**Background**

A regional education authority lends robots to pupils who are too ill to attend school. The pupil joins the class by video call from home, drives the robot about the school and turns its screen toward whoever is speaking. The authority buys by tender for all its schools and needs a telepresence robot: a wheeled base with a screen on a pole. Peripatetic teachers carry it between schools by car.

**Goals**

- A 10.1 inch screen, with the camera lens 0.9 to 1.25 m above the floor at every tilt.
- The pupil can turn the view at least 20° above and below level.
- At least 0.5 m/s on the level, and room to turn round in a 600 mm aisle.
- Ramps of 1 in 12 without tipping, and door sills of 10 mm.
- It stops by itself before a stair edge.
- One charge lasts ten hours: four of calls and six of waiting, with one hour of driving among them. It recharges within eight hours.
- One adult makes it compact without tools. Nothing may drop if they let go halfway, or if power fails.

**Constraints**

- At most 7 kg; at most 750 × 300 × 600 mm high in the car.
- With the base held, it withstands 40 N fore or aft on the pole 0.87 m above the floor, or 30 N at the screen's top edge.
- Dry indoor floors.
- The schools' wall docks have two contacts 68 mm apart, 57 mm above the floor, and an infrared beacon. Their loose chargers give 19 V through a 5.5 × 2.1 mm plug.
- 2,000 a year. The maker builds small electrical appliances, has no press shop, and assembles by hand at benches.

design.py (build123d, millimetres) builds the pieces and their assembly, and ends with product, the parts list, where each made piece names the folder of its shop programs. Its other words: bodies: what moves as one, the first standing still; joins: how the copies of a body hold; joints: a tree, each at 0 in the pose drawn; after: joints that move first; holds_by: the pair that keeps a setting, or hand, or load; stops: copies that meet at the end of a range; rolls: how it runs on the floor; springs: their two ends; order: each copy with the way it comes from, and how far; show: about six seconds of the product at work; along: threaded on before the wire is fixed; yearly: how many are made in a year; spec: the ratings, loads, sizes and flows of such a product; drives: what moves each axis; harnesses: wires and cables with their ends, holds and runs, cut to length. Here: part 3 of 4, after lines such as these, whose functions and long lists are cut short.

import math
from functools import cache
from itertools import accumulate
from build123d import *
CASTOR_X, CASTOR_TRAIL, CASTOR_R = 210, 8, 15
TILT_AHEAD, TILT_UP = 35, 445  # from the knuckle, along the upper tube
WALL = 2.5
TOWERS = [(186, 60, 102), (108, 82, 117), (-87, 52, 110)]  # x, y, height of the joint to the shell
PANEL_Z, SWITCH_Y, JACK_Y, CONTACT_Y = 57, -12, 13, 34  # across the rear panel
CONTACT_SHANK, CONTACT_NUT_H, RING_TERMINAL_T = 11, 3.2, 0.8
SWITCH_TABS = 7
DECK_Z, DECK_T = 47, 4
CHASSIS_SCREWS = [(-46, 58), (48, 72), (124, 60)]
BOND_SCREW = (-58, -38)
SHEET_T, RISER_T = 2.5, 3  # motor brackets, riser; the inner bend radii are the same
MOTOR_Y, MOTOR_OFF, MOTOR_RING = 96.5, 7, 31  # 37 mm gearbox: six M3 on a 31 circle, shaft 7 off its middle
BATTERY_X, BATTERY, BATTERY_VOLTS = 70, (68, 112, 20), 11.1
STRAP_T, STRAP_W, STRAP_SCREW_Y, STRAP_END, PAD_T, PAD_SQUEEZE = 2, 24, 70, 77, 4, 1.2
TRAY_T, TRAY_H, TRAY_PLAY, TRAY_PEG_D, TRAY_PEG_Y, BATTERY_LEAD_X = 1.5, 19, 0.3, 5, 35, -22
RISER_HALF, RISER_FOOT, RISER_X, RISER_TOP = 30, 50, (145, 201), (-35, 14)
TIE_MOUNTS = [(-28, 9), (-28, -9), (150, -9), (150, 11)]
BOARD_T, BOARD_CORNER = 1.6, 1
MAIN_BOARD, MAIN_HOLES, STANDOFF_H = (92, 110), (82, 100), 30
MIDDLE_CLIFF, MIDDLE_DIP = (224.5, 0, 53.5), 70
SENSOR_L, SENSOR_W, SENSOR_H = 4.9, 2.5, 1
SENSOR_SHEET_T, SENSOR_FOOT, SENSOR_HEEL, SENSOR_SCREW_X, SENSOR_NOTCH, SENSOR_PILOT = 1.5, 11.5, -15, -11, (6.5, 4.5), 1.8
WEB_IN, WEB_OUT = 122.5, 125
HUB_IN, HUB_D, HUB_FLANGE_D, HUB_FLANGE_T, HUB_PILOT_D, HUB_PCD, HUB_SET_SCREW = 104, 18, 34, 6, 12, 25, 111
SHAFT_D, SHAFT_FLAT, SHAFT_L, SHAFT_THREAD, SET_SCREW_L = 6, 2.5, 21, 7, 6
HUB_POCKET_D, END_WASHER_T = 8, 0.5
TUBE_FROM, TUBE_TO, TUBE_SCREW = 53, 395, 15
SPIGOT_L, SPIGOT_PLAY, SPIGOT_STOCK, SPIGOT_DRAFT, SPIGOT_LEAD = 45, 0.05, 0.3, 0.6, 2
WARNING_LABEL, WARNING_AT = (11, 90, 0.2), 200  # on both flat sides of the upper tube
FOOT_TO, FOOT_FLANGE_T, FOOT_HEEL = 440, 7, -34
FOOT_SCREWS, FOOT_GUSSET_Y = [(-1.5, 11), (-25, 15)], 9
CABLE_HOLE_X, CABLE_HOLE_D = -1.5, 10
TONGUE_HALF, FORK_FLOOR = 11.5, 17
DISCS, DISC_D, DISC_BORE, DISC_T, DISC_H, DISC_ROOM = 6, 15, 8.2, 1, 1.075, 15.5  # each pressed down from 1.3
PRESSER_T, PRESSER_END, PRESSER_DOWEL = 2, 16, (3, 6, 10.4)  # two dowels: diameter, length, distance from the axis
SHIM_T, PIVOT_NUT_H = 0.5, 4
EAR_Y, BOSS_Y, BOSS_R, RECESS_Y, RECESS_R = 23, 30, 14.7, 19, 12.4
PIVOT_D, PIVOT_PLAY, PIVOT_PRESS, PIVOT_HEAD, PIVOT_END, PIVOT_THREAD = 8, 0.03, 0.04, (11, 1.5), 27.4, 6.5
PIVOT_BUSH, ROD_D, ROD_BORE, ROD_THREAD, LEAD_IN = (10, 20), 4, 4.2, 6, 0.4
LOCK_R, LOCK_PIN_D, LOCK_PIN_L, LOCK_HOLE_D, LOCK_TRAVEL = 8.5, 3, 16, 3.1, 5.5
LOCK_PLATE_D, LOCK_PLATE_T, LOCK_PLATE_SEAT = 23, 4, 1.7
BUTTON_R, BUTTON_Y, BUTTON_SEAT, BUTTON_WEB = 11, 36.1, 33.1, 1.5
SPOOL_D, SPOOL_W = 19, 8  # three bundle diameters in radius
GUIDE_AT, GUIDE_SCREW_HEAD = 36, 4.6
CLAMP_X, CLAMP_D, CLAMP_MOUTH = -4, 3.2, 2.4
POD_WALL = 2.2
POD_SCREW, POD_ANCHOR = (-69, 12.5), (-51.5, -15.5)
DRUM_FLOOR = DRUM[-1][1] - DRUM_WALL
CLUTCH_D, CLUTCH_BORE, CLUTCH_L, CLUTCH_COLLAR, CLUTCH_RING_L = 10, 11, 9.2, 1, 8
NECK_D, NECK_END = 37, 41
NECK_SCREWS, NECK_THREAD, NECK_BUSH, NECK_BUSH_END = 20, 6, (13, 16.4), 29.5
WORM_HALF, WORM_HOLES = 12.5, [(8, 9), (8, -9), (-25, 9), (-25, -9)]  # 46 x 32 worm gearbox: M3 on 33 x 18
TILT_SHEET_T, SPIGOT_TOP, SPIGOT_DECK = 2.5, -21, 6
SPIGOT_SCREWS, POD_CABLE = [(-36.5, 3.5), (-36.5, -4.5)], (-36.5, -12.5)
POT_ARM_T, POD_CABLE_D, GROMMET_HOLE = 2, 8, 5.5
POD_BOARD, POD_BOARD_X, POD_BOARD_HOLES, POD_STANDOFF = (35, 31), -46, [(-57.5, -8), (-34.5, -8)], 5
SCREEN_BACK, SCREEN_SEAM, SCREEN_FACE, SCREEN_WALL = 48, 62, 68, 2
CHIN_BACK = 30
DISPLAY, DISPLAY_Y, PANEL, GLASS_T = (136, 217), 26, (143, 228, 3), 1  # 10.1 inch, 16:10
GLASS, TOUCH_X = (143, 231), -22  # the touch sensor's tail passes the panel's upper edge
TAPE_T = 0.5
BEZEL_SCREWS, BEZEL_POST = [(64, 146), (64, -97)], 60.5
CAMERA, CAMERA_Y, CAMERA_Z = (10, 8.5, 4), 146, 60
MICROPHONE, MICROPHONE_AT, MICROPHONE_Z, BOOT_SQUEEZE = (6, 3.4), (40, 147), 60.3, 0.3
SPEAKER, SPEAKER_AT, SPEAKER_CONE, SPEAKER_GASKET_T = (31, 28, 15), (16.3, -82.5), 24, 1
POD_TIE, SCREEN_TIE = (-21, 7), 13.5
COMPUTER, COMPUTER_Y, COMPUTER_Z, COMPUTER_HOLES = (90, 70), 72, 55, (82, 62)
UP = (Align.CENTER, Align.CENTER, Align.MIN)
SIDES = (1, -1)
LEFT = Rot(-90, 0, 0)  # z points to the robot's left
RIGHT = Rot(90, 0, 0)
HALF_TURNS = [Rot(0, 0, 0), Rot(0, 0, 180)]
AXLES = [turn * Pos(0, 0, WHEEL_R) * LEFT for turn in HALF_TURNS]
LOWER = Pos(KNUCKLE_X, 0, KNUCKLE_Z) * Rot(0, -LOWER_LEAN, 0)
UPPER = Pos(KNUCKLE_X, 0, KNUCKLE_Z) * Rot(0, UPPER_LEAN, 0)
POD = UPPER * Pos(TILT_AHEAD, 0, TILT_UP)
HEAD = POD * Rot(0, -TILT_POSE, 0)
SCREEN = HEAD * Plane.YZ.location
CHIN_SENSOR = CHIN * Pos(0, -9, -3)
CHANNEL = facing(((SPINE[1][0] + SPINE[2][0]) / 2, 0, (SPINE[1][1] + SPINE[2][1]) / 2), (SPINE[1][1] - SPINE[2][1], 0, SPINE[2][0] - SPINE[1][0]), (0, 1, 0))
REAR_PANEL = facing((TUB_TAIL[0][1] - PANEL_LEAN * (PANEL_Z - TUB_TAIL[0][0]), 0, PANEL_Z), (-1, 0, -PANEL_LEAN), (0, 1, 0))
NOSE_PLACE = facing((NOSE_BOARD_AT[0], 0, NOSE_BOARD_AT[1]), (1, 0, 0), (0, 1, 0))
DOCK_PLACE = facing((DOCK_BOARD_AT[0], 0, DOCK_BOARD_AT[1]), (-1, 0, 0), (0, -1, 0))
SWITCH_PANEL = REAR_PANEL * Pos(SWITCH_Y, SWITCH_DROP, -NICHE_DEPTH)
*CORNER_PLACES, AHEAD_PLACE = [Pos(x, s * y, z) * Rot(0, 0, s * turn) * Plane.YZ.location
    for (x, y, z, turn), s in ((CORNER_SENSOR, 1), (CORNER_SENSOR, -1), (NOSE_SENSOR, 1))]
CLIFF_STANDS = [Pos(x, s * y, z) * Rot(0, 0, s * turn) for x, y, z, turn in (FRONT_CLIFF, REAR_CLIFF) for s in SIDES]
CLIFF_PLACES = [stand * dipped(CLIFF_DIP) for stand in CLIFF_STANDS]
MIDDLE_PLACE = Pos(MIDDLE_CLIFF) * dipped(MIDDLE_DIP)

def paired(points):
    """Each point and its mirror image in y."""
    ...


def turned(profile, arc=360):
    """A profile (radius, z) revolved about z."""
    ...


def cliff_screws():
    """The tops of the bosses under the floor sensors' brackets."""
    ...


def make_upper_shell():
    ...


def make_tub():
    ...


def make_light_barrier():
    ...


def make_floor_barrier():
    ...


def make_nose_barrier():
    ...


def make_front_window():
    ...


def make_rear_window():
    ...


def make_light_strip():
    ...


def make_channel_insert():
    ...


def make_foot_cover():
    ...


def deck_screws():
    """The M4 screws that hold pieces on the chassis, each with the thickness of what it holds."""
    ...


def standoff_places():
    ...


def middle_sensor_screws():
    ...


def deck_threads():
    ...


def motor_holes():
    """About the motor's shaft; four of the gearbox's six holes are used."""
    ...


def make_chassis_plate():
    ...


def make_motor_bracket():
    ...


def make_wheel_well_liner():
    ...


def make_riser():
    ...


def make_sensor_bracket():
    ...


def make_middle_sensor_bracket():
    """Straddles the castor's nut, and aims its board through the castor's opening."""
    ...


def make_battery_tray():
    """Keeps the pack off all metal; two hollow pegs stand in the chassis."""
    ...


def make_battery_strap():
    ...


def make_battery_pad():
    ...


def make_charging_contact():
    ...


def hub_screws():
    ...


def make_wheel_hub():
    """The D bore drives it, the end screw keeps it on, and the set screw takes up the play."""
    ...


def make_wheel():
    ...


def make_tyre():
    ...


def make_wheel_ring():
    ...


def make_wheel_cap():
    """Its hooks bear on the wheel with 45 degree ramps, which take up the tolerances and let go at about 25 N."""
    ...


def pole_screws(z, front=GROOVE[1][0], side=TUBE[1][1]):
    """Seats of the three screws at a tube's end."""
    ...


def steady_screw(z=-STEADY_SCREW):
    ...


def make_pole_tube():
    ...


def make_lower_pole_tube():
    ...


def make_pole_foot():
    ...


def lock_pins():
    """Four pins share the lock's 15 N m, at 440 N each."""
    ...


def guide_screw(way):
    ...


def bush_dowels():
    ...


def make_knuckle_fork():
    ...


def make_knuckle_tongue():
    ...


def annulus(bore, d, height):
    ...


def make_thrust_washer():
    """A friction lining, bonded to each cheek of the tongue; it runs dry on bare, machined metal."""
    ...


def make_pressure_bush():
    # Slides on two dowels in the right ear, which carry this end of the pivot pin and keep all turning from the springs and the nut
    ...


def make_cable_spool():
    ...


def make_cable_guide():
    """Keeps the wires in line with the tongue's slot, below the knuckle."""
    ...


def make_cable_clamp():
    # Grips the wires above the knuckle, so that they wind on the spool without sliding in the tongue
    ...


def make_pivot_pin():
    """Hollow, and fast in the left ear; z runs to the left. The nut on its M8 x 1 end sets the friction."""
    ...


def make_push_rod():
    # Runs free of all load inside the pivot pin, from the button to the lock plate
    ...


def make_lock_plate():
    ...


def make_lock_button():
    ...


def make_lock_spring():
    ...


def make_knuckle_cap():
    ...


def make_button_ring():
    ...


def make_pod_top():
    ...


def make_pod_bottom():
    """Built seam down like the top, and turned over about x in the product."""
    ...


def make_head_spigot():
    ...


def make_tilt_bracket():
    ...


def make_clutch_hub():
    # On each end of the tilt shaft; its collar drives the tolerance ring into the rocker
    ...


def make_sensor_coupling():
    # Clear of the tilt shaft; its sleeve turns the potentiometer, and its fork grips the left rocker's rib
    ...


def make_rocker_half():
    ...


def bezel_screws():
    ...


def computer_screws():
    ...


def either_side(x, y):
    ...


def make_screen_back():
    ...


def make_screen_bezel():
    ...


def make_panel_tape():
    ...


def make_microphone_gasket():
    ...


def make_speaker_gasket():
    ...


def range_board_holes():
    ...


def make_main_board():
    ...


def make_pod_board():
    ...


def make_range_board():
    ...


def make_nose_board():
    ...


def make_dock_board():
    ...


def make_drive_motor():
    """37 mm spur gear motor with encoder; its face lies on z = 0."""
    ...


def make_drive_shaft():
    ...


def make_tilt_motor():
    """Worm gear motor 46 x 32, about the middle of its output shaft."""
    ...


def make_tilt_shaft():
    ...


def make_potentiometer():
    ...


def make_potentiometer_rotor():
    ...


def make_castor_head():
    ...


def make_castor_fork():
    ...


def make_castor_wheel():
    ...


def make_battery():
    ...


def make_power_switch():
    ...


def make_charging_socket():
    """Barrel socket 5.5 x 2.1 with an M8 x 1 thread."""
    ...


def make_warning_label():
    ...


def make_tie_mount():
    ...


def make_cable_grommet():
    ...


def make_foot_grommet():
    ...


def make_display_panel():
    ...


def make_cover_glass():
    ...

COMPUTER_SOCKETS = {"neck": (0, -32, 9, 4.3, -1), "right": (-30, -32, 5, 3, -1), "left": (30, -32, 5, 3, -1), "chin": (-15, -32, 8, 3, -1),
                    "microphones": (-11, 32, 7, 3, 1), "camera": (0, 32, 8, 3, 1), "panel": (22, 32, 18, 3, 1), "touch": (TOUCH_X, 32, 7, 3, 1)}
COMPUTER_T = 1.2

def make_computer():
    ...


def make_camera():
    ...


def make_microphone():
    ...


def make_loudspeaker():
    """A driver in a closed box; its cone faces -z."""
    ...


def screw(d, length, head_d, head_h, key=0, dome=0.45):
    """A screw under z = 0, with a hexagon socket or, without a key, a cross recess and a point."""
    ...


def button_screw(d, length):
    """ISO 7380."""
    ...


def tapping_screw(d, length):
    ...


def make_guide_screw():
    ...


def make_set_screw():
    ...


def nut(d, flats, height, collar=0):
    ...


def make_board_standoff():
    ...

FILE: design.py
def make_clinch_standoff():
    with BuildPart() as standoff:
        Cylinder(2.1, POD_STANDOFF, align=UP)
        Hole(1.5)
    return standoff.part


def make_disc_spring():
    """As pressed; its outer edge stands on z = 0."""
    with BuildPart() as disc:
        add(turned([(DISC_D / 2, 0), (DISC_D / 2, DISC_T), (DISC_BORE / 2, DISC_H), (DISC_BORE / 2, DISC_H - DISC_T)]))
    return disc.part


def dowel(d, length):
    with BuildPart() as pin:
        Cylinder(d / 2, length, align=UP)
        chamfer(pin.edges().filter_by(GeomType.CIRCLE), 0.4)
    return pin.part


BATTERY_PLACE = Pos(BATTERY_X, 0, DECK_Z + TRAY_T)
MAIN_PLACE = Pos(BATTERY_X, 0, DECK_Z + STANDOFF_H)
POD_BOARD_PLACE = POD * Pos(POD_BOARD_X, WORM_HALF + POD_STANDOFF, 0) * LEFT
POT_PLACE = LEFT * Pos(0, 0, WORM_HALF + TILT_SHEET_T)
COMPUTER_PLACE = SCREEN * Pos(0, COMPUTER_Y, COMPUTER_Z)
PANEL_PLACE = SCREEN * Pos(0, DISPLAY_Y, SCREEN_FACE - GLASS_T - SCREEN_WALL - TAPE_T)
MICROPHONE_PLACES = [SCREEN * Pos(x, y, MICROPHONE_Z) for x, y in either_side(*MICROPHONE_AT)]
SPEAKER_PLACES = [SCREEN * Pos(x, y, CHIN_BACK + SCREEN_WALL + SPEAKER_GASKET_T) for x, y in either_side(*SPEAKER_AT)]
TIE_PLACES = [*(Pos(x, y, DECK_Z) for x, y in TIE_MOUNTS), POD * Pos(POD_TIE[0], -WORM_HALF, POD_TIE[1]) * RIGHT,
    SCREEN * Pos(0, SCREEN_TIE, NECK_END + SCREEN_WALL) * Rot(0, 0, 90)]
CONTACT_NUTS = (-WALL - CONTACT_NUT_H, -WALL - 2 * CONTACT_NUT_H - RING_TERMINAL_T)  # a ring terminal lies between them

if __name__ == "__main__":
    m3x5, m3x6, m4x6, m4x8 = (button_screw(*size) for size in ((3, 5), (3, 6), (4, 6), (4, 8)))
    small_screw, pod_screw, case_screw = tapping_screw(2.2, 6.5), tapping_screw(2.9, 13), tapping_screw(3.5, 13)
    cover_screw, foot_screw = screw(4, 6, 7, 4, 3, 0.1), screw(5, 10, 8.5, 5, 4, 0.1)
    bracket, motor, shaft, hub, set_screw = make_motor_bracket(), make_drive_motor(), make_drive_shaft(), make_wheel_hub(), make_set_screw()
    wheel, tyre, ring, cap, liner = make_wheel(), make_tyre(), make_wheel_ring(), make_wheel_cap(), make_wheel_well_liner()
    range_board, floor_board, contact, contact_nut = make_range_board(), make_range_board(), make_charging_contact(), nut(4, 7, CONTACT_NUT_H)
    standoff, clinch, panel_tape, gasket = make_board_standoff(), make_clinch_standoff(), make_panel_tape(), make_microphone_gasket()
    washer, lock_pin, rocker, speaker = make_thrust_washer(), dowel(LOCK_PIN_D, LOCK_PIN_L), make_rocker_half(), make_loudspeaker()
    tie_mount, sunk_screw, lock_screw, disc = make_tie_mount(), make_guide_screw(), button_screw(2.5, 6), make_disc_spring()
    sensor_bracket, floor_barrier, nose_barrier, end_washer = make_sensor_bracket(), make_floor_barrier(), make_nose_barrier(), annulus(3.2, 7, END_WASHER_T)
    clutch_hub, clutch_ring = make_clutch_hub(), annulus(CLUTCH_D - 0.02, CLUTCH_BORE + 0.02, CLUTCH_RING_L)

    microphone, speaker_gasket, bush_dowel = make_microphone(), make_speaker_gasket(), dowel(*PRESSER_DOWEL[:2])
    warning_label = make_warning_label()
    sockets = [(LOWER, -1), (UPPER, 1)]
    castor = Pos(CASTOR_X, 0, DECK_Z - DECK_T)
    tube_ends = [(LOWER, -TUBE_FROM - TUBE_SCREW), (UPPER, TUBE_FROM + TUBE_SCREW), (UPPER, TUBE_TO - TUBE_SCREW)]
    assembly = Compound(children=[
        Pos() * make_tub(),  # Tub-1
        Pos() * make_upper_shell(),  # Upper shell-1
        Pos() * make_front_window(),  # Front window-1
        Pos() * make_rear_window(),  # Rear window-1
        Pos() * make_light_strip(),  # Light strip-1
        CHANNEL * make_channel_insert(),  # Channel insert-1
        Pos() * make_chassis_plate(),  # Chassis plate-1
        Pos() * make_riser(),  # Riser-1
        *[turn * bracket for turn in HALF_TURNS],  # Motor bracket
        *[axle * Pos(0, 0, MOTOR_Y) * motor for axle in AXLES],  # Drive motor
        *[axle * Pos(0, 0, MOTOR_Y) * shaft for axle in AXLES],  # Drive shaft
        *[axle * Pos(x, y, MOTOR_Y + SHEET_T) * m3x5 for axle in AXLES for x, y in motor_holes()],  # Motor screw
        *[axle * Pos(0, 0, MOTOR_Y + SHEET_T) * liner for axle in AXLES],  # Wheel well liner
        *[axle * hub for axle in AXLES],  # Wheel hub
        *[axle * Pos(0, SHAFT_FLAT + SET_SCREW_L, HUB_SET_SCREW) * LEFT * set_screw for axle in AXLES],  # Set screw
        *[axle * Pos(0, 0, MOTOR_Y + SHAFT_L) * end_washer for axle in AXLES],  # End washer
        *[axle * Pos(0, 0, MOTOR_Y + SHAFT_L + END_WASHER_T) * m3x6 for axle in AXLES],  # End screw
        *[axle * wheel for axle in AXLES],  # Wheel
        *[axle * tyre for axle in AXLES],  # Tyre
        *[axle * ring for axle in AXLES],  # Wheel ring
        *[axle * cap for axle in AXLES],  # Wheel cap
        *[axle * Pos(x, y, WEB_OUT) * m4x8 for axle in AXLES for x, y in hub_screws()],  # Wheel screw
        castor * make_castor_head(),  # Castor head-1
        castor * make_castor_fork(),  # Castor fork-1
        Pos(CASTOR_X - CASTOR_TRAIL, 0, CASTOR_R) * LEFT * make_castor_wheel(),  # Castor wheel-1
        Pos(CASTOR_X, 0, DECK_Z) * nut(8, 13, 6.8, 2.4),  # Castor nut-1
        Pos(BATTERY_X, 0, DECK_Z) * make_battery_tray(),  # Battery tray-1
        BATTERY_PLACE * make_battery(),  # Battery-1
        BATTERY_PLACE * Pos(0, 0, BATTERY[2] - PAD_SQUEEZE) * make_battery_pad(),  # Battery pad-1
        Pos(BATTERY_X, 0, 0) * make_battery_strap(),  # Battery strap-1
        *[Pos(x, y, DECK_Z + t) * m4x8 for x, y, t in deck_screws()],  # Deck screw
        Pos(*BOND_SCREW, DECK_Z + RING_TERMINAL_T) * m4x6,  # Bonding screw-1
        *[Pos(x, y, DECK_Z) * standoff for x, y in standoff_places()],  # Board standoff
        *[place * tie_mount for place in TIE_PLACES],  # Tie mount
        MAIN_PLACE * make_main_board(),  # Main board-1
        *[Pos(x, y, DECK_Z + STANDOFF_H + BOARD_T) * m3x6 for x, y in standoff_places()],  # Board screw
        NOSE_PLACE * make_nose_board(),  # Nose board-1
        DOCK_PLACE * make_dock_board(),  # Dock board-1
        *[place * range_board for place in (*CORNER_PLACES, AHEAD_PLACE, SCREEN * CHIN_SENSOR)],  # Range board
        *[place * floor_board for place in (*CLIFF_PLACES, MIDDLE_PLACE)],  # Floor board
        *[stand * sensor_bracket for stand in CLIFF_STANDS],  # Sensor bracket
        Pos(MIDDLE_CLIFF) * make_middle_sensor_bracket(),  # Middle sensor bracket-1
        *[Pos(x, y, DECK_Z + SENSOR_SHEET_T) * m3x6 for x, y in middle_sensor_screws()],  # Middle sensor screw
        *[Pos(p.X, p.Y, p.Z + SENSOR_SHEET_T) * small_screw for p in cliff_screws()],  # Sensor screw
        *[place * Pos(x, y, BOARD_T) * small_screw for place in (*CLIFF_PLACES, MIDDLE_PLACE) for x, y in range_board_holes()],  # Sensor screw
        DOCK_PLACE * Pos(0, 0, BOARD_T + SENSOR_H) * make_light_barrier(),  # Light barrier-1
        *[place * Pos(0, 0, BOARD_T + SENSOR_H) * floor_barrier for place in CLIFF_PLACES[:2]],  # Floor barrier
        *[place * Pos(0, 0, BOARD_T + SENSOR_H) * nose_barrier for place in (*CORNER_PLACES, AHEAD_PLACE)],  # Nose barrier
        SWITCH_PANEL * make_power_switch(),  # Power switch-1
        REAR_PANEL * Pos(JACK_Y, 0) * make_charging_socket(),  # Charging socket-1
        REAR_PANEL * Pos(JACK_Y, 0, -WALL - 4) * nut(8, 13, 4),  # Socket nut-1
        *[REAR_PANEL * Pos(s * CONTACT_Y, 0) * contact for s in SIDES],  # Charging contact
        *[REAR_PANEL * Pos(s * CONTACT_Y, 0, z) * contact_nut for z in CONTACT_NUTS for s in SIDES],  # Contact nut
        *[Pos(x, y, DECK_Z) * case_screw for x, y in paired(CHASSIS_SCREWS)],  # Chassis screw
        *[Pos(x, y, z - WALL) * Rot(180, 0, 0) * case_screw for x, y, z in paired(TOWERS)],  # Shell screw
        LOWER * make_pole_foot(),  # Pole foot-1
        *[LOWER * Pos(x, y, -FOOT_TO - RISER_T) * Rot(180, 0, 0) * foot_screw for x, y in paired(FOOT_SCREWS)],  # Foot screw
        LOWER * Pos(CABLE_HOLE_X, 0, -FOOT_TO - RISER_T) * make_foot_grommet(),  # Foot grommet-1
        LOWER * make_foot_cover(),  # Foot cover-1
        *[LOWER * place * cover_screw for place in pole_screws(TUBE_SCREW - TUBE_TO)],  # Cover screw
        LOWER * steady_screw() * m3x6,  # Steady screw-1
        LOWER * Pos(0, 0, -TUBE_TO) * make_lower_pole_tube(),  # Lower pole tube-1
        UPPER * Pos(0, 0, TUBE_FROM) * make_pole_tube(),  # Pole tube-1
        *[UPPER * place * warning_label for place in pole_screws(WARNING_AT)[1:]],  # Warning label
        *[frame * place * m4x6 for frame, z in tube_ends for place in pole_screws(z)],  # Tube screw
        LOWER * make_knuckle_fork(),  # Knuckle fork-1
        UPPER * make_knuckle_tongue(),  # Knuckle tongue-1
        *[UPPER * side * Pos(0, 0, TONGUE_HALF) * washer for side in (LEFT, RIGHT)],  # Thrust washer
        UPPER * LEFT * Pos(0, 0, -PIVOT_BUSH[1] / 2) * annulus(PIVOT_D, *PIVOT_BUSH),  # Pivot bush-1
        UPPER * LEFT * make_cable_spool(),  # Cable spool-1
        LOWER * Pos(0, 0, -GUIDE_AT) * make_cable_guide(),  # Cable guide-1
        UPPER * Pos(0, 0, GUIDE_AT) * make_cable_clamp(),  # Cable clamp-1
        *[frame * guide_screw(s) * sunk_screw for frame, s in sockets],  # Guide screw
        LOWER * LEFT * make_pivot_pin(),  # Pivot pin-1
        LOWER * RIGHT * make_pressure_bush(),  # Pressure bush-1
        *[LOWER * RIGHT * Pos(x, y, RECESS_Y - PRESSER_DOWEL[1]) * bush_dowel for x, y in bush_dowels()],  # Bush dowel
        *[LOWER * Pos(0, -PRESSER_END - k * DISC_H, 0) * side * disc for k in range(1, DISCS, 2) for side in (LEFT, RIGHT)],  # Disc spring
        LOWER * RIGHT * Pos(0, 0, PRESSER_END + DISCS * DISC_H) * annulus(8.05, 14, SHIM_T),  # Shim washer-1
        LOWER * RIGHT * Pos(0, 0, PRESSER_END + DISCS * DISC_H + SHIM_T) * nut(8, 13, PIVOT_NUT_H),  # Pivot nut-1
        LOWER * LEFT * make_push_rod(),  # Push rod-1
        LOWER * LEFT * Pos(0, 0, RECESS_Y) * make_lock_plate(),  # Lock plate-1
        *[LOWER * LEFT * Pos(x, y, RECESS_Y + LOCK_PLATE_T - LOCK_PIN_L) * lock_pin for x, y in lock_pins()],  # Lock pin
        LOWER * LEFT * Pos(0, 0, RECESS_Y + LOCK_PLATE_T) * lock_screw,  # Lock screw-1
        LOWER * RIGHT * Pos(0, 0, BUTTON_SEAT + BUTTON_WEB) * lock_screw,  # Lock screw-2
        LOWER * RIGHT * Pos(0, 0, RECESS_Y) * make_lock_spring(),  # Lock spring-1
        LOWER * RIGHT * make_lock_button(),  # Lock button-1
        LOWER * RIGHT * make_button_ring(),  # Button ring-1
        LOWER * LEFT * make_knuckle_cap(),  # Knuckle cap-1
        POD * Pos(-TILT_AHEAD, 0, 0) * make_head_spigot(),  # Head spigot-1
        POD * make_tilt_bracket(),  # Tilt bracket-1
        *[POD * Pos(x, y, SPIGOT_TOP + TILT_SHEET_T) * m4x8 for x, y in SPIGOT_SCREWS],  # Bracket screw
        POD * Pos(*POD_CABLE, SPIGOT_TOP) * make_cable_grommet(),  # Cable grommet-1
        POD * LEFT * make_tilt_motor(),  # Tilt motor-1
        HEAD * LEFT * make_tilt_shaft(),  # Tilt shaft-1
        *[POD * POT_PLACE * Pos(x, y) * m3x6 for x, y in WORM_HOLES[1:]],  # Tilt motor screw
        POD * POT_PLACE * make_potentiometer(),  # Tilt potentiometer-1
        HEAD * POT_PLACE * make_potentiometer_rotor(),  # Potentiometer rotor-1
        HEAD * LEFT * make_sensor_coupling(),  # Sensor coupling-1
        POD * POT_PLACE * Pos(*WORM_HOLES[0], POT_ARM_T) * button_screw(3, 8),  # Potentiometer screw-1
        *[POD * Pos(x, WORM_HALF, z) * LEFT * clinch for x, z in POD_BOARD_HOLES],  # Clinch standoff
        POD_BOARD_PLACE * make_pod_board(),  # Pod board-1
        *[POD * Pos(x, WORM_HALF + POD_STANDOFF + BOARD_T, z) * LEFT * m3x6 for x, z in POD_BOARD_HOLES],  # Board screw
        *[HEAD * side * rocker for side in (LEFT, RIGHT)],  # Rocker half
        *[HEAD * side * clutch_hub for side in (LEFT, RIGHT)],  # Clutch hub
        *[HEAD * side * Pos(0, 0, DRUM_FLOOR - CLUTCH_L + CLUTCH_COLLAR) * clutch_ring for side in (LEFT, RIGHT)],  # Tolerance ring
        POD * Rot(180, 0, 0) * make_pod_bottom(),  # Pod bottom-1
        POD * make_pod_top(),  # Pod top-1
        POD * Pos(*POD_ANCHOR, SPIGOT_TOP + TILT_SHEET_T) * tapping_screw(2.2, 8),  # Anchor screw-1
        *[POD * Pos(x, y, -POD_WALL) * Rot(180, 0, 0) * pod_screw for x, y in paired([POD_SCREW])],  # Pod screw
        SCREEN * make_screen_back(),  # Screen back-1
        *[SCREEN * Pos(a * NECK_SCREWS / 2, b * NECK_SCREWS / 2, NECK_END + SCREEN_WALL) * m3x6 for a in SIDES for b in SIDES],  # Neck screw
        COMPUTER_PLACE * make_computer(),  # Computer-1
        *[SCREEN * Pos(x, y, COMPUTER_Z + COMPUTER_T) * small_screw for x, y in computer_screws()],  # Computer screw
        SCREEN * Pos(0, CAMERA_Y, CAMERA_Z) * make_camera(),  # Camera-1
        *[place * microphone for place in MICROPHONE_PLACES],  # Microphone
        *[place * Pos(0, 0, -SPEAKER_GASKET_T) * speaker_gasket for place in SPEAKER_PLACES],  # Speaker gasket
        *[place * speaker for place in SPEAKER_PLACES],  # Loudspeaker
        SCREEN * make_screen_bezel(),  # Screen bezel-1
        *[SCREEN * Pos(x, y, SCREEN_FACE - GLASS_T - SCREEN_WALL) * gasket for x, y in either_side(*MICROPHONE_AT)],  # Microphone gasket
        *[PANEL_PLACE * Pos(0, 0, z) * panel_tape for z in (0, SCREEN_WALL)],  # Panel tape
        PANEL_PLACE * make_display_panel(),  # Display panel-1
        SCREEN * Pos(0, DISPLAY_Y, SCREEN_FACE - GLASS_T) * make_cover_glass(),  # Cover glass-1
        *[SCREEN * Pos(x, y, BEZEL_POST - 1.7) * Rot(180, 0, 0) * small_screw for x, y in bezel_screws()],  # Bezel screw
    ])


# ---- Product
def copies(name, last, first=1):
    return [f"{name}-{k}" for k in range(first, last + 1)]


def at(frame, x=0, y=0, z=0):
    return [round(v, 3) for v in (frame * Pos(x, y, z)).position]


def way(frame, x=0, y=0, z=0):
    return [round(v, 6) for v in ((frame * Pos(x, y, z)).position - frame.position).normalized()]


def put(names, direction=(0, 0, 1), travel=20):
    return {"put": [names] if isinstance(names, str) else names, "from": list(direction), "travel": travel}


def group(name, first, *steps):
    return {"group": name, "steps": [{"put": [first]}, *steps]}


def thread(d, place, depth, male=False, pitch=None):
    return {"male": male, "d": d, "pitch": pitch or {3: 0.5, 4: 0.7, 5: 0.8, 8: 1.25}[d], "from": at(place), "to": at(place, z=-depth)}


def unit(name, material, finish, grams, threads=()):
    return {"bought": name, "material": material, "finish": finish, "grams": grams, **({"threads": list(threads)} if threads else {})}


WHITE, BLACK = "#e9eaed plastic", "#17181a plastic"
MADE = {
    "Upper shell": ("ABS", WHITE), "Tub": ("ABS", BLACK), "Channel insert": ("PC", "#343d66 plastic"),
    "Front window": ("PC", "#26282d plastic"), "Rear window": ("PC", "#26282d plastic"),  # dyed to pass infrared only
    "Light strip": ("PC", "#1e9bff plastic"), "Foot cover": ("ABS", BLACK),
    "Chassis plate": ("mild steel S235", "zinc steel"), "Riser": ("mild steel S235", "zinc steel"), "Motor bracket": ("steel DC01", "zinc steel"),
    "Battery strap": ("steel DC01", "zinc steel"), "Battery pad": ("foam", "dark grey foam"), "Panel tape": ("foam", "black foam"),
    "Microphone gasket": ("foam", "black foam"), "Speaker gasket": ("foam", "black foam"), "Charging contact": ("brass C360", "nickel"),
    "Wheel hub": ("aluminium 6061-T6", "aluminium"), "Wheel": ("ABS", BLACK), "Tyre": ("TPE", "black rubber"),
    "Wheel ring": ("PC", WHITE), "Wheel well liner": ("ABS", BLACK), "Wheel cap": ("ABS", "#8c8e93 plastic"),
    "Pole foot": ("aluminium A380", "aluminium"), "Pole tube": ("aluminium 6063-T6", "aluminium"), "Lower pole tube": ("aluminium 6063-T6", "aluminium"),
    "Knuckle fork": ("aluminium A380", "black paint"), "Knuckle tongue": ("aluminium A380", "black paint"),
    "Thrust washer": ("phenolic laminate", BLACK), "Cable spool": ("acetal (POM)", BLACK), "Cable guide": ("acetal (POM)", BLACK),
    "Cable clamp": ("acetal (POM)", BLACK), "Pressure bush": ("steel C45", "blackened steel"), "Push rod": ("stainless steel 303", "stainless steel"),
    "Clutch hub": ("stainless steel 303", "stainless steel"), "Battery tray": ("ABS V0", BLACK),
    "Sensor bracket": ("aluminium 5052-H32", "aluminium"), "Middle sensor bracket": ("aluminium 5052-H32", "aluminium"),
    **{f"{name} barrier": ("TPE", "black rubber") for name in ("Light", "Nose", "Floor")}, "Sensor coupling": ("acetal (POM)", "white plastic"),
    "Pivot pin": ("stainless steel 303", "stainless steel"), "Lock plate": ("stainless steel 303", "stainless steel"), "Lock spring": ("spring steel", "steel"),
    "Lock button": ("ABS", BLACK), "Button ring": ("ABS", BLACK), "Knuckle cap": ("ABS", BLACK),
    "Head spigot": ("aluminium A380", "aluminium"), "Tilt bracket": ("mild steel S235", "zinc steel"), "Rocker half": ("aluminium A380", "#38393c paint"),
    "Pod top": ("ABS", "#d8dadd plastic"), "Pod bottom": ("ABS", "#d8dadd plastic"), "Screen back": ("PC-ABS", BLACK), "Screen bezel": ("PC-ABS", BLACK),
    **{f"{name} board": ("FR4", "green") for name in ("Main", "Pod", "Nose", "Dock", "Range", "Floor")},
}
TAPPED = {
    "Chassis plate": [thread(d, Pos(x, y, DECK_Z), DECK_T) for x, y, d in deck_threads()],
    "Charging contact": [thread(4, Pos(0, 0, -1.5), CONTACT_SHANK - 2, True)],
    "Pivot pin": [thread(PIVOT_D, Pos(0, 0, PIVOT_THREAD - PIVOT_END), PIVOT_THREAD, True, 1)],
}
LOCKED, PATCHED = " with thread lock", " with nylon patch"  # a patch where liquid lock would crack the plastic beside it
STANDARD = {
    "Motor screw": "ISO7380 M3x5" + PATCHED,  # the gearbox takes 3 mm of thread at most
    "Board screw": "ISO7380 M3x6" + PATCHED, "Neck screw": "ISO7380 M3x6" + PATCHED, "Tilt motor screw": "ISO7380 M3x6" + LOCKED,
    "Potentiometer screw": "ISO7380 M3x8" + PATCHED, "Bonding screw": "ISO7380 M4x6" + PATCHED, "Wheel screw": "ISO7380 M4x8" + PATCHED,
    "Deck screw": "ISO7380 M4x8" + LOCKED, "Bracket screw": "ISO7380 M4x8" + LOCKED, "Foot screw": "ISO4762 M5x10" + LOCKED, "Set screw": "ISO4026 M4x6" + LOCKED,
    "Chassis screw": "TAPPING 3.5x13", "Shell screw": "TAPPING 3.5x13", "Pod screw": "TAPPING 2.9x13",
    "Sensor screw": "TAPPING 2.2x6.5", "Anchor screw": "TAPPING 2.2x8", "Computer screw": "TAPPING 2.2x6.5",
    "Middle sensor screw": "ISO7380 M3x6" + PATCHED, "End screw": "ISO7380 M3x6" + PATCHED, "End washer": "ISO7089 M3",
    "Pivot nut": "ISO4035 M8x1" + PATCHED, "Bush dowel": "ISO2338 3x6",
    "Castor nut": "ISO7040 M8", "Socket nut": "ISO4035 M8x1", "Contact nut": "ISO4032 M4", "Clinch standoff": "STANDOFF M3x5", "Charging socket": "JACK 5.5x2.1",
}
BLACKENED = {"Tube screw": "ISO7380 M4x6" + PATCHED, "Cover screw": "ISO4762 M4x6" + PATCHED, "Lock screw": "ISO7380 M2.5x6" + PATCHED,
             "Steady screw": "ISO7380 M3x6" + PATCHED, "Bezel screw": "TAPPING 2.2x6.5"}
DRIVE = "gear motor 37 mm, 12 V, 100 rpm, 0.35 N m at 0.8 A, stalls at 3.2 A, encoder, D shaft tapped M3"
WORM = "worm gear motor 12 V 3 rpm, 1.5 N m, 46 x 32, two 6 mm shafts"
POT = "hollow-shaft potentiometer 10k, 10 mm D bore, with leads"
CASTOR = "swivel castor 30 x 12, ball race, stem M8 x 16, 15 kg"
UNITS = {
    "Drive motor": unit(DRIVE, "steel", "zinc steel", 170, (thread(3, Pos(x, y), 3) for x, y in motor_holes())),
    "Drive shaft": unit(DRIVE, "steel", "steel", 7, [thread(3, Pos(0, 0, SHAFT_L), SHAFT_THREAD)]),
    "Tilt motor": unit(WORM, "zinc alloy", "zinc steel", 147, (thread(3, Pos(x, y, WORM_HALF), 5) for x, y in WORM_HOLES)),
    "Tilt shaft": unit(WORM, "steel", "steel", 12),
    "Tilt potentiometer": unit(POT, "PBT", "blue plastic", 2), "Potentiometer rotor": unit(POT, "acetal (POM)", "white plastic", 0.2),
    "Castor head": unit(CASTOR, "zinc steel", "zinc steel", 22, [thread(8, Pos(0, 0, 16), 16, True)]),
    "Castor fork": unit(CASTOR, "steel", "blackened steel", 24), "Castor wheel": unit(CASTOR, "PA6", BLACK, 9),
    "Battery": unit("lithium-ion battery pack 3S2P 18650, 11.1 V 7 Ah, 10 A, with protection board and thermistor", "PVC", "blue plastic", 320),
    "Power switch": unit("rectangular rocker switch 21 x 15, cut-out 19.2 x 13, 1-pole, 10 A", "PA6", "#b0281e plastic", 4),
    "Board standoff": unit("hexagon standoff M3 x 30, male-female, 5.5 across flats, brass", "brass", "brass", 6,
        [thread(3, Pos(), 6, True), thread(3, Pos(0, 0, STANDOFF_H), 7)]),
    "Lock pin": unit("hardened dowel pin 3 m6 x 16, steel, ISO 8734", "hardened steel, 60 HRC", "ground steel", 0.89),
    "Disc spring": unit("disc spring 15 x 8.2 x 1, 1.3 high, 1400 N", "spring steel 51CrV4", "phosphated, dark grey", 0.97),
    "Shim washer": unit("shim washer DIN 988, 8 x 14 x 0.5, hardened", "spring steel", "steel", 0.4),
    "Pivot bush": unit("dry plain bush 8 x 10 x 20, steel backed, PTFE lined", "steel", "zinc steel", 4),
    "Tolerance ring": unit("tolerance ring 10 x 11 x 8, torque limiting, slips at 0.6 N m", "stainless spring steel 301", "stainless steel", 0.4),
    "Tie mount": unit("self-adhesive cable tie mount 12.5 x 12.5", "PA6", "white plastic", 0.3),
    "Warning label": unit("self-adhesive label 11 x 90 x 0.2, printed: do not pull or lean on the pole", "PC", "#f2c230 plastic", 0.2),
    "Cable grommet": unit("sleeved rubber grommet, bore 3.2, for a 5.5 hole in 2.5 mm sheet", "rubber EPDM", "black rubber", 0.3),
    "Foot grommet": unit("flanged rubber grommet, bore 7, for a 10 hole, 10 long", "rubber EPDM", "black rubber", 0.6),
    "Display panel": unit("LCD panel 10.1 inch, 800 x 1280, MIPI, LED backlight 2 W", "glass", "#0c4cf0 plastic", 150),
    "Cover glass": unit("capacitive touch panel 10.1 inch on toughened glass 143 x 231 x 1, I2C controller on a 6-way tail", "glass", "clear", 84),
    "Computer": unit("Android computer module, 9 to 14 V, 2.5 W, Wi-Fi and 4G (eSIM) with printed antennas, stereo amplifier, USB-C", "FR4", "#1d4f7a plastic", 55),
    "Camera": unit("USB camera module, 5 megapixel, wide angle, with lead", "PC", BLACK, 1),
    "Microphone": unit("electret microphone 4 x 1.5, 2 V, in a silicone boot 6 x 3.4, with lead", "silicone", "black rubber", 0.2),
    "Loudspeaker": unit("loudspeaker in a closed box 31 x 28 x 15, 8 ohm, 2 W, with lead", "ABS", BLACK, 13),
}

WHEELS = ("left wheel", "right wheel")
LOCK = ["Push rod-1", "Lock plate-1", *copies("Lock pin", 4), *copies("Lock screw", 2), "Lock button-1"]
MAST = ["Knuckle tongue-1", *copies("Thrust washer", 2), "Pivot bush-1", "Cable spool-1", "Cable clamp-1", "Guide screw-2",
        "Pole tube-1", *copies("Warning label", 2), *copies("Tube screw", 9, 4), "Head spigot-1", "Tilt bracket-1",
        *copies("Bracket screw", 2), "Tilt motor-1", *copies("Tilt motor screw", 3), "Tilt potentiometer-1", "Potentiometer screw-1",
        *copies("Clinch standoff", 2), "Pod board-1", *copies("Board screw", 6, 5), "Cable grommet-1", "Tie mount-5",
        "Pod bottom-1", "Pod top-1", "Anchor screw-1", *copies("Pod screw", 2)]
SCREEN_UNIT = ["Tilt shaft-1", "Potentiometer rotor-1", "Sensor coupling-1", *copies("Rocker half", 2), *copies("Clutch hub", 2), *copies("Tolerance ring", 2),
               "Screen back-1", *copies("Neck screw", 4), *copies("Speaker gasket", 2),
               "Computer-1", *copies("Computer screw", 4), "Camera-1", *copies("Microphone", 2), *copies("Loudspeaker", 2), "Range board-4", "Tie mount-6",
               "Screen bezel-1", *copies("Panel tape", 2), *copies("Microphone gasket", 2), "Display panel-1", "Cover glass-1", *copies("Bezel screw", 4)]
HOODED = {"Range board-1": ("Nose barrier-1", CORNER_PLACES[0]), "Range board-2": ("Nose barrier-2", CORNER_PLACES[1]),
          "Range board-3": ("Nose barrier-3", AHEAD_PLACE), "Dock board-1": ("Light barrier-1", DOCK_PLACE),
          "Floor board-1": ("Floor barrier-1", CLIFF_PLACES[0]), "Floor board-2": ("Floor barrier-2", CLIFF_PLACES[1])}
TO_LEFT, TO_RIGHT, BELOW = (0, 1, 0), (0, -1, 0), (0, 0, -1)


def drive_steps(k, out):
    inward = [-v for v in out]
    return [group(f"drive {k}", f"Motor bracket-{k}", put([f"Drive motor-{k}", f"Drive shaft-{k}"], inward, 50), put(copies("Motor screw", 4 * k, 4 * k - 3), out),
                  put(f"Wheel well liner-{k}", out, 30), put(f"Wheel hub-{k}", out), put(f"End washer-{k}", out), put(f"End screw-{k}", out),
                  put(f"Set screw-{k}", BELOW)),
            put(f"@drive {k}", travel=60)]


def wheel_steps(k, out):
    return [group(f"tyred wheel {k}", f"Wheel-{k}", put(f"Tyre-{k}", out, 30)), put(f"@tyred wheel {k}", out, 40),
            put(copies("Wheel screw", 3 * k, 3 * k - 2), out), put(f"Wheel ring-{k}", out), put(f"Wheel cap-{k}", out)]


def floor_sensor_steps(k):
    ahead = way(CLIFF_PLACES[k - 1], z=1)
    return [group(f"floor sensor {k}", f"Sensor bracket-{k}", put(f"Floor board-{k}", ahead), put(copies("Sensor screw", 2 * k + 8, 2 * k + 7), ahead)),
            put(f"@floor sensor {k}", travel=100)]


def rocker_steps(k, out):
    return [group(f"rocker {k}", f"Rocker half-{k}", group(f"clutch {k}", f"Clutch hub-{k}", put(f"Tolerance ring-{k}", out)),
                  put(f"@clutch {k}", [-v for v in out], 35)),
            put(f"@rocker {k}", out, 40)]


def tube_screw_steps(name, first, frame):
    return [put(f"{name}-{first + k}", direction) for k, direction in enumerate((way(frame, x=1), TO_LEFT, TO_RIGHT))]


ORDER = [
    {"put": ["Tub-1"]},
    put("Light strip-1", (1, 0, 0), 30),
    put(["Charging socket-1", *copies("Charging contact", 2)], way(REAR_PANEL, z=1)),
    put(["Socket nut-1", *copies("Contact nut", 2)], way(REAR_PANEL, z=-1)),
    put("Power switch-1", way(REAR_PANEL, z=1), 30),
    *[step for k in (1, 2, 3, 4) for step in floor_sensor_steps(k)], put(copies("Sensor screw", 8)),
    put([*copies("Range board", 3), "Nose board-1", "Dock board-1"], travel=100),
    *[put(barrier, way(place, z=1)) for barrier, place in HOODED.values()],
    put("Front window-1", (1, 0, 0), 50), put("Rear window-1", (-1, 0, 0)),
    group("chassis", "Chassis plate-1",
          put(["Castor head-1", "Castor fork-1", "Castor wheel-1"], BELOW), put("Castor nut-1"),
          group("middle sensor", "Middle sensor bracket-1", put("Floor board-5", way(MIDDLE_PLACE, z=1)), put(copies("Sensor screw", 18, 17), way(MIDDLE_PLACE, z=1))),
          put("@middle sensor", travel=30), put(copies("Middle sensor screw", 2)),
          *drive_steps(1, TO_LEFT), *drive_steps(2, TO_RIGHT),
          group("foot", "Riser-1", put("Pole foot-1", way(LOWER, z=1)), put(copies("Foot screw", 4), way(LOWER, z=-1)),
              put("Foot grommet-1", way(LOWER, z=-1))), put("@foot"),
          put(copies("Deck screw", 8)), put(copies("Board standoff", 4)), put(copies("Tie mount", 4)),
          put("Battery tray-1", travel=40), put("Battery-1", travel=40),
          group("strap", "Battery strap-1", put("Battery pad-1", BELOW, 30)), put("@strap", travel=30),
          put(copies("Deck screw", 10, 9)),
          put("Main board-1", travel=40), put(copies("Board screw", 4))),
    put("@chassis", travel=130), put(copies("Chassis screw", 6)),
    put("Bonding screw-1"), put(copies("Contact nut", 4, 3), way(REAR_PANEL, z=-1), 8),  # over their ring terminals
    put("Foot cover-1", way(LOWER, z=1), 85), put("Upper shell-1", travel=130), put(copies("Shell screw", 6), BELOW, 120),
    *wheel_steps(1, TO_LEFT), *wheel_steps(2, TO_RIGHT),
    group("pole", "Knuckle fork-1",
          put(copies("Bush dowel", 2), TO_RIGHT), {"put": ["Pressure bush-1"], "path": [[0, 8, 0], [40 * v for v in way(LOWER, z=1)]]},
          group("tongue", "Knuckle tongue-1", put("Cable spool-1", way(UPPER, z=-1), 30), put("Pivot bush-1", TO_LEFT, 40),
                put("Thrust washer-1", TO_LEFT), put("Thrust washer-2", TO_RIGHT)),
          put("@tongue", way(LOWER, z=1), 40), put("Pivot pin-1", TO_LEFT, 70),
          *[put(disc, TO_RIGHT) for disc in copies("Disc spring", DISCS)], put("Shim washer-1", TO_RIGHT), put("Pivot nut-1", TO_RIGHT),
          group("slider", "Lock plate-1", put(copies("Lock pin", 4), TO_RIGHT), put("Push rod-1", TO_RIGHT), put("Lock screw-1", TO_LEFT)),
          put("@slider", TO_LEFT, 70),
          put("Lock spring-1", TO_RIGHT), put("Lock button-1", TO_RIGHT), put("Lock screw-2", TO_RIGHT), put("Button ring-1", TO_RIGHT),
          put("Knuckle cap-1", TO_LEFT),
          put("Cable guide-1", way(LOWER, z=-1), 70), put("Guide screw-1", way(LOWER, x=1)), put("Cable clamp-1", way(UPPER, z=1), 70),
          put("Guide screw-2", way(UPPER, x=1)),
          put("Lower pole tube-1", way(LOWER, z=-1), 55), *tube_screw_steps("Tube screw", 1, LOWER),
          put("Pole tube-1", way(UPPER, z=1), 55), *tube_screw_steps("Tube screw", 4, UPPER),
          put("Warning label-1", TO_LEFT), put("Warning label-2", TO_RIGHT)),
    put("@pole", way(LOWER, z=1), 55), *tube_screw_steps("Cover screw", 1, LOWER), put("Steady screw-1", way(LOWER, x=1)),

    group("pod", "Tilt bracket-1",
          put(copies("Clinch standoff", 2), TO_RIGHT), put("Cable grommet-1", way(POD, z=1)), put("Head spigot-1", way(POD, z=-1)),
          put(copies("Bracket screw", 2), way(POD, z=1)),
          put(["Tilt motor-1", "Tilt shaft-1"], TO_RIGHT, 50), put(copies("Tilt motor screw", 3), TO_LEFT), put("Tie mount-5", TO_RIGHT),
          put(["Tilt potentiometer-1", "Potentiometer rotor-1"], TO_LEFT), put("Potentiometer screw-1", TO_LEFT), put("Sensor coupling-1", TO_LEFT),
          *rocker_steps(1, TO_LEFT), *rocker_steps(2, TO_RIGHT),
          put("Pod board-1", TO_LEFT), put(copies("Board screw", 6, 5), TO_LEFT),
          put("Pod bottom-1", way(POD, z=-1), 105), put("Anchor screw-1", way(POD, z=1), 50),
          put("Screen back-1", way(SCREEN, z=1)), put(copies("Neck screw", 4), way(SCREEN, z=1), 30)),
    put("@pod", way(POD, z=1), 55), *tube_screw_steps("Tube screw", 7, UPPER),
    put(copies("Speaker gasket", 2), way(SCREEN, z=1), 40),
    put(["Computer-1", "Camera-1", *copies("Microphone", 2), *copies("Loudspeaker", 2), "Tie mount-6"], way(SCREEN, z=1), 40),
    put(copies("Computer screw", 4), way(SCREEN, z=1)), put("Range board-4", way(SCREEN, z=1)),
    {"put": ["Pod top-1"], "path": [[40 * v for v in way(POD, z=1)], [120 * v for v in way(POD, x=-1)]]}, put(copies("Pod screw", 2), way(POD, z=-1), 40),
    group("display", "Screen bezel-1", put("Panel tape-1", way(SCREEN, z=-1)), put("Display panel-1", way(SCREEN, z=-1)),
          put(copies("Microphone gasket", 2), way(SCREEN, z=-1)), put("Panel tape-2", way(SCREEN, z=1)), put("Cover glass-1", way(SCREEN, z=1))),
    put("@display", way(SCREEN, z=1)), put(copies("Bezel screw", 4), way(SCREEN, z=-1)),
    put("Channel insert-1", way(CHANNEL, z=1)),
]


# ---- Wiring
# Rails: pack 11.1 V, 5 A fuse -> rocker switch -> +12V. From it, on the main board: VHEAD (1 A fuse) up the pole, +5V (2 A), +3V3 (0.8 A).
#   The pod board makes its own +3V3 (0.25 A). Charging: 19 V, 2 A fuse, from the socket or the contacts to the 1.5 A charger, which reads the pack's thermistor.
# Wheel motors: bridges U2 and U3 of the main board, 0.8 A rated, limited to 0.91 A, or to 2 A for a second at a time; their encoders share the two drive leads.
# Tilt motor and potentiometer: bridge U2 (limited to 0.33 A) and controller U1 of the pod board, commanded over TILT in the pole harness.
# Range sensors, dock receivers and lamps: the main controller, by the sensor leads. Computer: VHEAD, TX and RX by the pole and neck harnesses;
#   it feeds the panel, touch sensor, camera, microphones, loudspeakers and chin sensor. The rocker switch cuts all drives; there are no brakes or fans.
# The chassis is bonded to ground at the minus contact. A diode keeps the plus contact dead off the dock.
BATTERY_PINS = ["BAT+", "NTC", "GND"]
SWITCH_PINS = ["VBAT", "+12V"]
RANGE_PINS = ["+3V3", "GND", "SDA", "SCL", "XSHUT"]
DOCK_PINS = [*RANGE_PINS, "IR_LEFT", "IR_RIGHT"]
LAMP_PINS = ["+5V", "LAMP", "GND"]
NOSE_PINS = [*RANGE_PINS, *LAMP_PINS]
NECK_PINS = ["VHEAD", "GND", "TX", "RX"]
POLE_PINS = [*NECK_PINS, "TILT", "GND"]
POT_PINS = ["+3V3", "ANGLE", "GND"]
COLOURS = ["red", "brown", "yellow", "green", "blue", "white", "orange"]


def motor_pins(side):
    return [f"{side}_M1", "GND", f"{side}_A", f"{side}_B", "+3V3", f"{side}_M2"]


def woken(pins, k):
    """A sensor's pins at the main board, where each has a wake-up line of its own."""
    return [f"XSHUT{k}" if net == "XSHUT" else net for net in pins]


def cores(nets, size, amps, a="a", b="b", skip=0):
    """Pin to pin, after the first end's skipped pins; amps is what supply, ground and motor wires carry."""
    return [[net, f"{a}.{k + skip}", f"{b}.{k}", f"{size} {'black' if net == 'GND' else colour}",
             amps if k == 1 or net in ("GND", "+12V") or net.endswith("2") else 0.02]
            for k, (net, colour) in enumerate(zip(nets, COLOURS), 1)]


def socket(board, ref="J1"):
    return {"board": board, "ref": ref}


def main(ref):
    return {**socket("Main board-1", ref), "keyed": f"label {ref}"}


def end(copy, by, frame, place, out, row=(1, 0, 0), **words):
    return {"on": copy, "by": by, "at": at(frame, *place), "out": way(frame, *out), "row": way(frame, *row), **words}


def inline(frame, z, out, body, mates, after):
    """One half of a plug pair that lies in a tube, just clear of the spigot."""
    return {"by": "PicoBlade 6", "at": at(frame, z=z), "out": way(frame, z=out), "row": TO_LEFT, "body": body, "mates": mates, "after": after}


def computer(name, by):
    x, y, _, high, out = COMPUTER_SOCKETS[name]
    return end("Computer-1", by, COMPUTER_PLACE, (x, y + 3 * out, COMPUTER_T + high / 2), (0, out, 0))


def tie(k, d):
    return {"tie": f"Tie mount-{k}", "at": at(TIE_PLACES[k - 1], z=3.6 + d / 2), "along": way(TIE_PLACES[k - 1], x=1)}


def tape(copy, frame, place, along):
    return {"by": "tape", "on": copy, "at": at(frame, *place), "along": way(frame, *along)}


def lead(name, after, a, b, run, wires, **holds):
    return {"name": name, "after": after, "ends": {"a": a, "b": b}, "holds": holds, "runs": [["a", *run, "b"]], "wires": wires}


def sensor_cores(pins, k, amps=0.05, a="a", b="b"):
    return cores([f"XSHUT{k}>XSHUT" if net == "XSHUT" else net for net in pins], "AWG28", amps, a, b)


BASE_OPEN, SCREEN_OPEN = "Chassis screw-1", "Computer screw-1"
BACK_FLOOR = SCREEN_BACK + SCREEN_WALL
INWARD = (0, 0, -1)
PAIR_AT = TUBE_TO - SPIGOT_L - 15
FOOT_WAY = [[190, -9, 60], *(at(LOWER, CABLE_HOLE_X, 0, -s) for s in (FOOT_TO + 16, FOOT_TO, TUBE_TO))]
SLACK = [(15 * (-1) ** k, s) for k, s in enumerate(range(125, 310, 30))]  # lets each plug be drawn out of its tube
UPPER_WAY = [at(UPPER, CLAMP_X, 0, 70), *(at(UPPER, 0, y, s) for y, s in SLACK)]
LOWER_WAY = [at(UPPER, -5, 0, 20), at(UPPER, -SPOOL_D / 2 - 1.8, 0, 0), at(LOWER, -7, 0, -FORK_FLOOR),
             *(at(LOWER, CLAMP_X, 0, -s) for s in (GUIDE_AT, 70)), *(at(LOWER, 0, y, -s) for y, s in SLACK)]
HARNESSES = [
    lead("Battery", BASE_OPEN, end("Battery-1", "lead", BATTERY_PLACE, (BATTERY_LEAD_X, BATTERY[1] / 2, 10), TO_LEFT, pitch=2), main("J1"),
         [100, [48, 66, 80], [51, 45, 108]], cores(BATTERY_PINS, "AWG20", 3)),
    *[lead(f"{side.capitalize()} drive", BASE_OPEN, main(ref), end(f"Drive motor-{k}", "JST PH 6", AXLES[k - 1], (0, -MOTOR_OFF - 11, MOTOR_Y - 64.3), INWARD),
           [65, [24, 31 * s, 103], [9, 19 * s, 97]], cores(motor_pins(side), "AWG24", 0.8)) for k, side, ref, s in ((1, "LEFT", "J5", 1), (2, "RIGHT", "J6", -1))],
    {"name": "Rear panel", "after": BASE_OPEN,
     "ends": {"power": main("J2"), "jack_in": main("J3"), "dock_in": main("J4"),
              "switch": end("Power switch-1", "spade 4.8", SWITCH_PANEL, (SWITCH_TABS / 2, 0, -13), INWARD, pitch=SWITCH_TABS),
              "bond": end("Chassis plate-1", "ring M4", Pos(), (*BOND_SCREW, DECK_Z), (0, 1, 0), (0, 0, 1)),
              "jack": end("Charging socket-1", "solder", REAR_PANEL, (JACK_Y, 0, -13), INWARD, pitch=3.5),
              **{name: end(f"Charging contact-{k}", "ring M4", REAR_PANEL, (s * CONTACT_Y, 0, CONTACT_NUTS[0]), (0, -1, 0), INWARD)
                  for k, name, s in ((1, "plus", 1), (2, "minus", -1))}},
     "holds": {"tie": tie(1, 4.8), "front": {"at": [8, 8, 103], "along": [1, 0, 2]}, "rear": {"at": [-48, 8, 57], "along": [1, 0, 0]}},
     "runs": [*[[name, 33, "front"] for name in ("power", "jack_in", "dock_in")], ["front", 70, [-3, 8, 70], "tie", 22, "rear"],
              ["rear", 32, "switch"], ["rear", 44, "jack"], ["rear", 70, [-82, 33, 78], "plus"], ["rear", 80, [-62, -14, 59], [-84, -33, 78], "minus"],
              ["rear", 40, "bond"]],
     "wires": [*cores(SWITCH_PINS, "AWG20", 3, "power", "switch"), *cores(["JACK+", "GND"], "AWG22", 1.2, "jack_in", "jack"),
               ["DOCK+", "dock_in.1", "plus.1", "AWG22 red", 1.2], ["GND", "dock_in.2", "minus.1", "AWG22 black", 1.2],
               ["GND", "minus.1", "bond.1", "AWG22 black", 0.02]]},
    {"name": "Rear sensors", "after": BASE_OPEN,
     "ends": {"dock_in": main("J7"), "left_in": main("J15"), "right_in": main("J16"),
              "dock": socket("Dock board-1"), "left": socket("Floor board-3"), "right": socket("Floor board-4")},
     "holds": {"tie": tie(2, 4), "front": {"at": [10, -8, 93], "along": [1, 0, 2]}},
     "runs": [["dock_in", 28, "front"], ["left_in", 32, "front"], ["right_in", 45, "front"], ["front", 65, [-2, -8, 66], "tie"],
              ["tie", 69, [-58, -12, 68], "dock"], ["tie", 120, [-44, 2, 64], [-36, 30, 56], [-36, 62, 52], "left"],
              ["tie", 95, [-44, -22, 52], [-36, -62, 52], "right"]],
     "wires": [*sensor_cores(DOCK_PINS, 7, 0.05, "dock_in", "dock"), *sensor_cores(RANGE_PINS, 5, 0.05, "left_in", "left"),
               *sensor_cores(RANGE_PINS, 8, 0.05, "right_in", "right")]},
    {"name": "Nose", "after": BASE_OPEN, "ends": {"a": main("J9"), "sensor": socket("Range board-3"), "lamps": socket("Nose board-1")},
     "holds": {"tie": tie(4, 2.7)},
     "runs": [["a", 75, [120, 10, 92], [130, 11, 66], "tie"], ["tie", 100, [205, 14, 68], "sensor"], ["tie", 85, "lamps"]],
     "wires": [*sensor_cores(RANGE_PINS, 6, b="sensor"), *cores(LAMP_PINS, "AWG28", 0.05, b="lamps", skip=len(RANGE_PINS))]},
    *[lead(f"Corner sensor {k}", BASE_OPEN, main(f"J{10 + k}"), socket(f"Range board-{k}"), [95, [124, 27 * s, 94], "tape", 60], sensor_cores(RANGE_PINS, k),
           tape=tape("Riser-1", Pos(), (188, s * (RISER_HALF + 1.2), 72), (1, 0, 0))) for k, s in ((1, 1), (2, -1))],
    *[lead(f"Floor sensor {k - 2}", BASE_OPEN, main(f"J{10 + k}"), socket(f"Floor board-{k - 2}"), [90, [124, 40 * s, 94], "tape", 63], sensor_cores(RANGE_PINS, k),
           tape=tape("Riser-1", Pos(), (176, s * (RISER_HALF + 1.2), 61), (1, 0, 0))) for k, s in ((3, 1), (4, -1))],
    lead("Middle floor sensor", BASE_OPEN, main("J17"), socket("Floor board-5"), [105, [122, -19, 97], "tape", 62, [212, -12, 74]], sensor_cores(RANGE_PINS, 9),
         tape=tape("Riser-1", Pos(), (180, RISER_T + 1.2 - RISER_HALF, 66), (1, 0, 0))),
    # Base, pole and pod each have a harness of their own, with a plug pair where they part. The pole's is threaded on the bench.
    {"name": "Foot", "after": BASE_OPEN,
     "ends": {"a": main("J8"), "b": {**inline(LOWER, -PAIR_AT, -1, "base", "Pole.a", "@pole"), "fitted_in_place": True}},
     "holds": {"tie": tie(3, 3.3)},
     "runs": [["a", 75, [120, -7, 92], [130, -8, 66], "tie"], {"via": ["tie", 210, *FOOT_WAY, "b"], "cover": "braid"}],
     "wires": cores(POLE_PINS, "AWG26 PTFE", 0.8)},
    {"name": "Pole", "after": "@tongue",
     "ends": {"a": {**inline(LOWER, -PAIR_AT, 1, "base", "Foot.b", "@pole"), "fitted_in_place": True},
              "b": inline(UPPER, PAIR_AT, -1, "mast", "Pod.a", "@pod")},
     "holds": {"clamp": {"by": "Cable clamp-1", "at": at(UPPER, CLAMP_X, 0, GUIDE_AT), "along": way(UPPER, z=1), "after": "Cable clamp-1"}},
     "runs": [{"via": ["clamp", 470, *LOWER_WAY, "a"], "cover": "braid"}, {"via": ["clamp", 390, *UPPER_WAY, "b"], "cover": "braid"}],
     "wires": cores(POLE_PINS, "AWG26 PTFE", 0.8)},
    {"name": "Pod", "after": "Board screw-6", "ends": {"a": inline(UPPER, PAIR_AT, 1, "mast", "Pole.b", "@pod"), "b": {**socket("Pod board-1"), "fitted_in_place": True}},
     "holds": {"grommet": {"by": "Cable grommet-1", "at": at(POD, *POD_CABLE, SPIGOT_TOP + TILT_SHEET_T / 2), "along": way(POD, z=1)}},
     "runs": [{"via": ["a", 95, "grommet"], "cover": "braid"}, ["grommet", 72, at(POD, -42, -15, 2), at(POD, -45, 0, 20), "b"]],
     "wires": cores(POLE_PINS, "AWG26 PTFE", 0.8)},
    lead("Tilt motor", "Board screw-6", socket("Pod board-1", "J3"), end("Tilt motor-1", "solder", POD, (-66.5, 0, 0), (-1, 0, 0), (0, 0, 1), pitch=16),
         [55, at(POD, -53, 17.5, -21), at(POD, -61, 8, -18), at(POD, -70, 1, -13)], cores(["TILT_M1", "TILT_M2"], "AWG28", 0.3)),
    lead("Tilt sensor", "Board screw-6", socket("Pod board-1", "J4"), end("Tilt potentiometer-1", "lead", POD, (-6.4, 17, 6.4), (-1, 0, 1), (1, 0, 1), pitch=1),
        [23], cores(POT_PINS, "AWG28", 0.02)),
    lead("Neck", SCREEN_OPEN, socket("Pod board-1", "J2"), computer("neck", "JST GH 4"),
         [62, at(POD, -35, 0, 21), at(POD, -34, -16, 12), "gearbox", 90, at(POD, 2, -16, 7), at(HEAD, 20, -11, 0), at(HEAD, 34, 0, 0), "back", 26],
         cores(NECK_PINS, "AWG26 silicone", 0.5),
         gearbox=tie(5, 2.7), back=tie(6, 2.7)),
    *[lead(f"{name.capitalize()} loudspeaker", SCREEN_OPEN, computer(name, "JST SH 2"),
           end(f"Loudspeaker-{k}", "lead", SPEAKER_PLACES[k - 1], (s * 6, SPEAKER[1] / 2, SPEAKER[2] - 2), (0, 1, 0), pitch=1),
           [62, "tape", 50, at(SCREEN, s * 26, -48, 53)], cores(["SPEAKER1", "SPEAKER2"], "AWG28", 0.35),
           tape=tape("Screen back-1", SCREEN, (s * 32, -25, BACK_FLOOR + 0.8), (0, 1, 0)))
      for k, name, s in ((1, "left", 1), (2, "right", -1))],
    lead("Chin sensor", SCREEN_OPEN, computer("chin", "JST SH 5"), socket("Range board-4"), [72, "tape", 88, at(SCREEN, -8, -70, 52), at(SCREEN, -2, -94, 51)],
        cores(RANGE_PINS, "AWG28", 0.05),
         tape=tape("Screen back-1", SCREEN, (-15, -35, BACK_FLOOR + 1.2), (0, 1, 0))),
    {"name": "Microphones", "after": SCREEN_OPEN,
     "ends": {"a": computer("microphones", "JST SH 4"),
              **{name: end(f"Microphone-{k}", "lead", MICROPHONE_PLACES[k - 1], (0, -MICROPHONE[0] / 2, 0.3), (0, -2, -1), pitch=0.8)
                 for k, name in ((1, "left"), (2, "right"))}},
     "holds": {f"{name} tape": tape("Screen back-1", SCREEN, (s * MICROPHONE_AT[0], 127, BACK_FLOOR + 0.9), (0, 1, 0)) for name, s in (("left", 1), ("right", -1))},
     "runs": [{"via": ["a", length, at(SCREEN, s * 30, 117, BACK_FLOOR + 1.5), f"{name} tape", 22, name], "cover": "twisted"}
              for name, s, length in (("left", 1, 66), ("right", -1, 44))],
     "wires": [[net, f"a.{2 * k + pin}", f"{name}.{pin}", f"AWG30 {colour}", 0.01]
               for k, name in enumerate(("left", "right")) for pin, net, colour in ((1, f"MIC_{name.upper()}", COLOURS[2 * k]), (2, "GND", "black"))]},
    {**lead("Camera", SCREEN_OPEN, computer("camera", "JST SH 5"), end("Camera-1", "lead", SCREEN, (0, CAMERA_Y - 3, CAMERA_Z), (0, -1, -1)), [36], []),
     "cables": [{"kind": "USB cable", "d": 1.6, "from": "a", "to": "b", "amps": 0.2}]},
    {**lead("Panel", SCREEN_OPEN, computer("panel", "FFC 30"), end("Display panel-1", "lead", SCREEN, (22, 136, SCREEN_SEAM - TAPE_T), (0, -3, -1)), [50], []),
     "cables": [{"kind": "FFC 30-way 0.5 pitch", "from": "a", "to": "b", "amps": 0.3}]},
    {**lead("Touch", SCREEN_OPEN, computer("touch", "FFC 6"),
            end("Cover glass-1", "lead", SCREEN, (TOUCH_X, DISPLAY_Y + PANEL[1] / 2 + 0.85, SCREEN_FACE - GLASS_T), INWARD), [52], []),
     "cables": [{"kind": "FFC 6-way 0.5 pitch", "from": "a", "to": "b", "amps": 0.02}]},
]

product = {
    "name": "Telepresence robot with folding pole",
    "yearly": 2000,
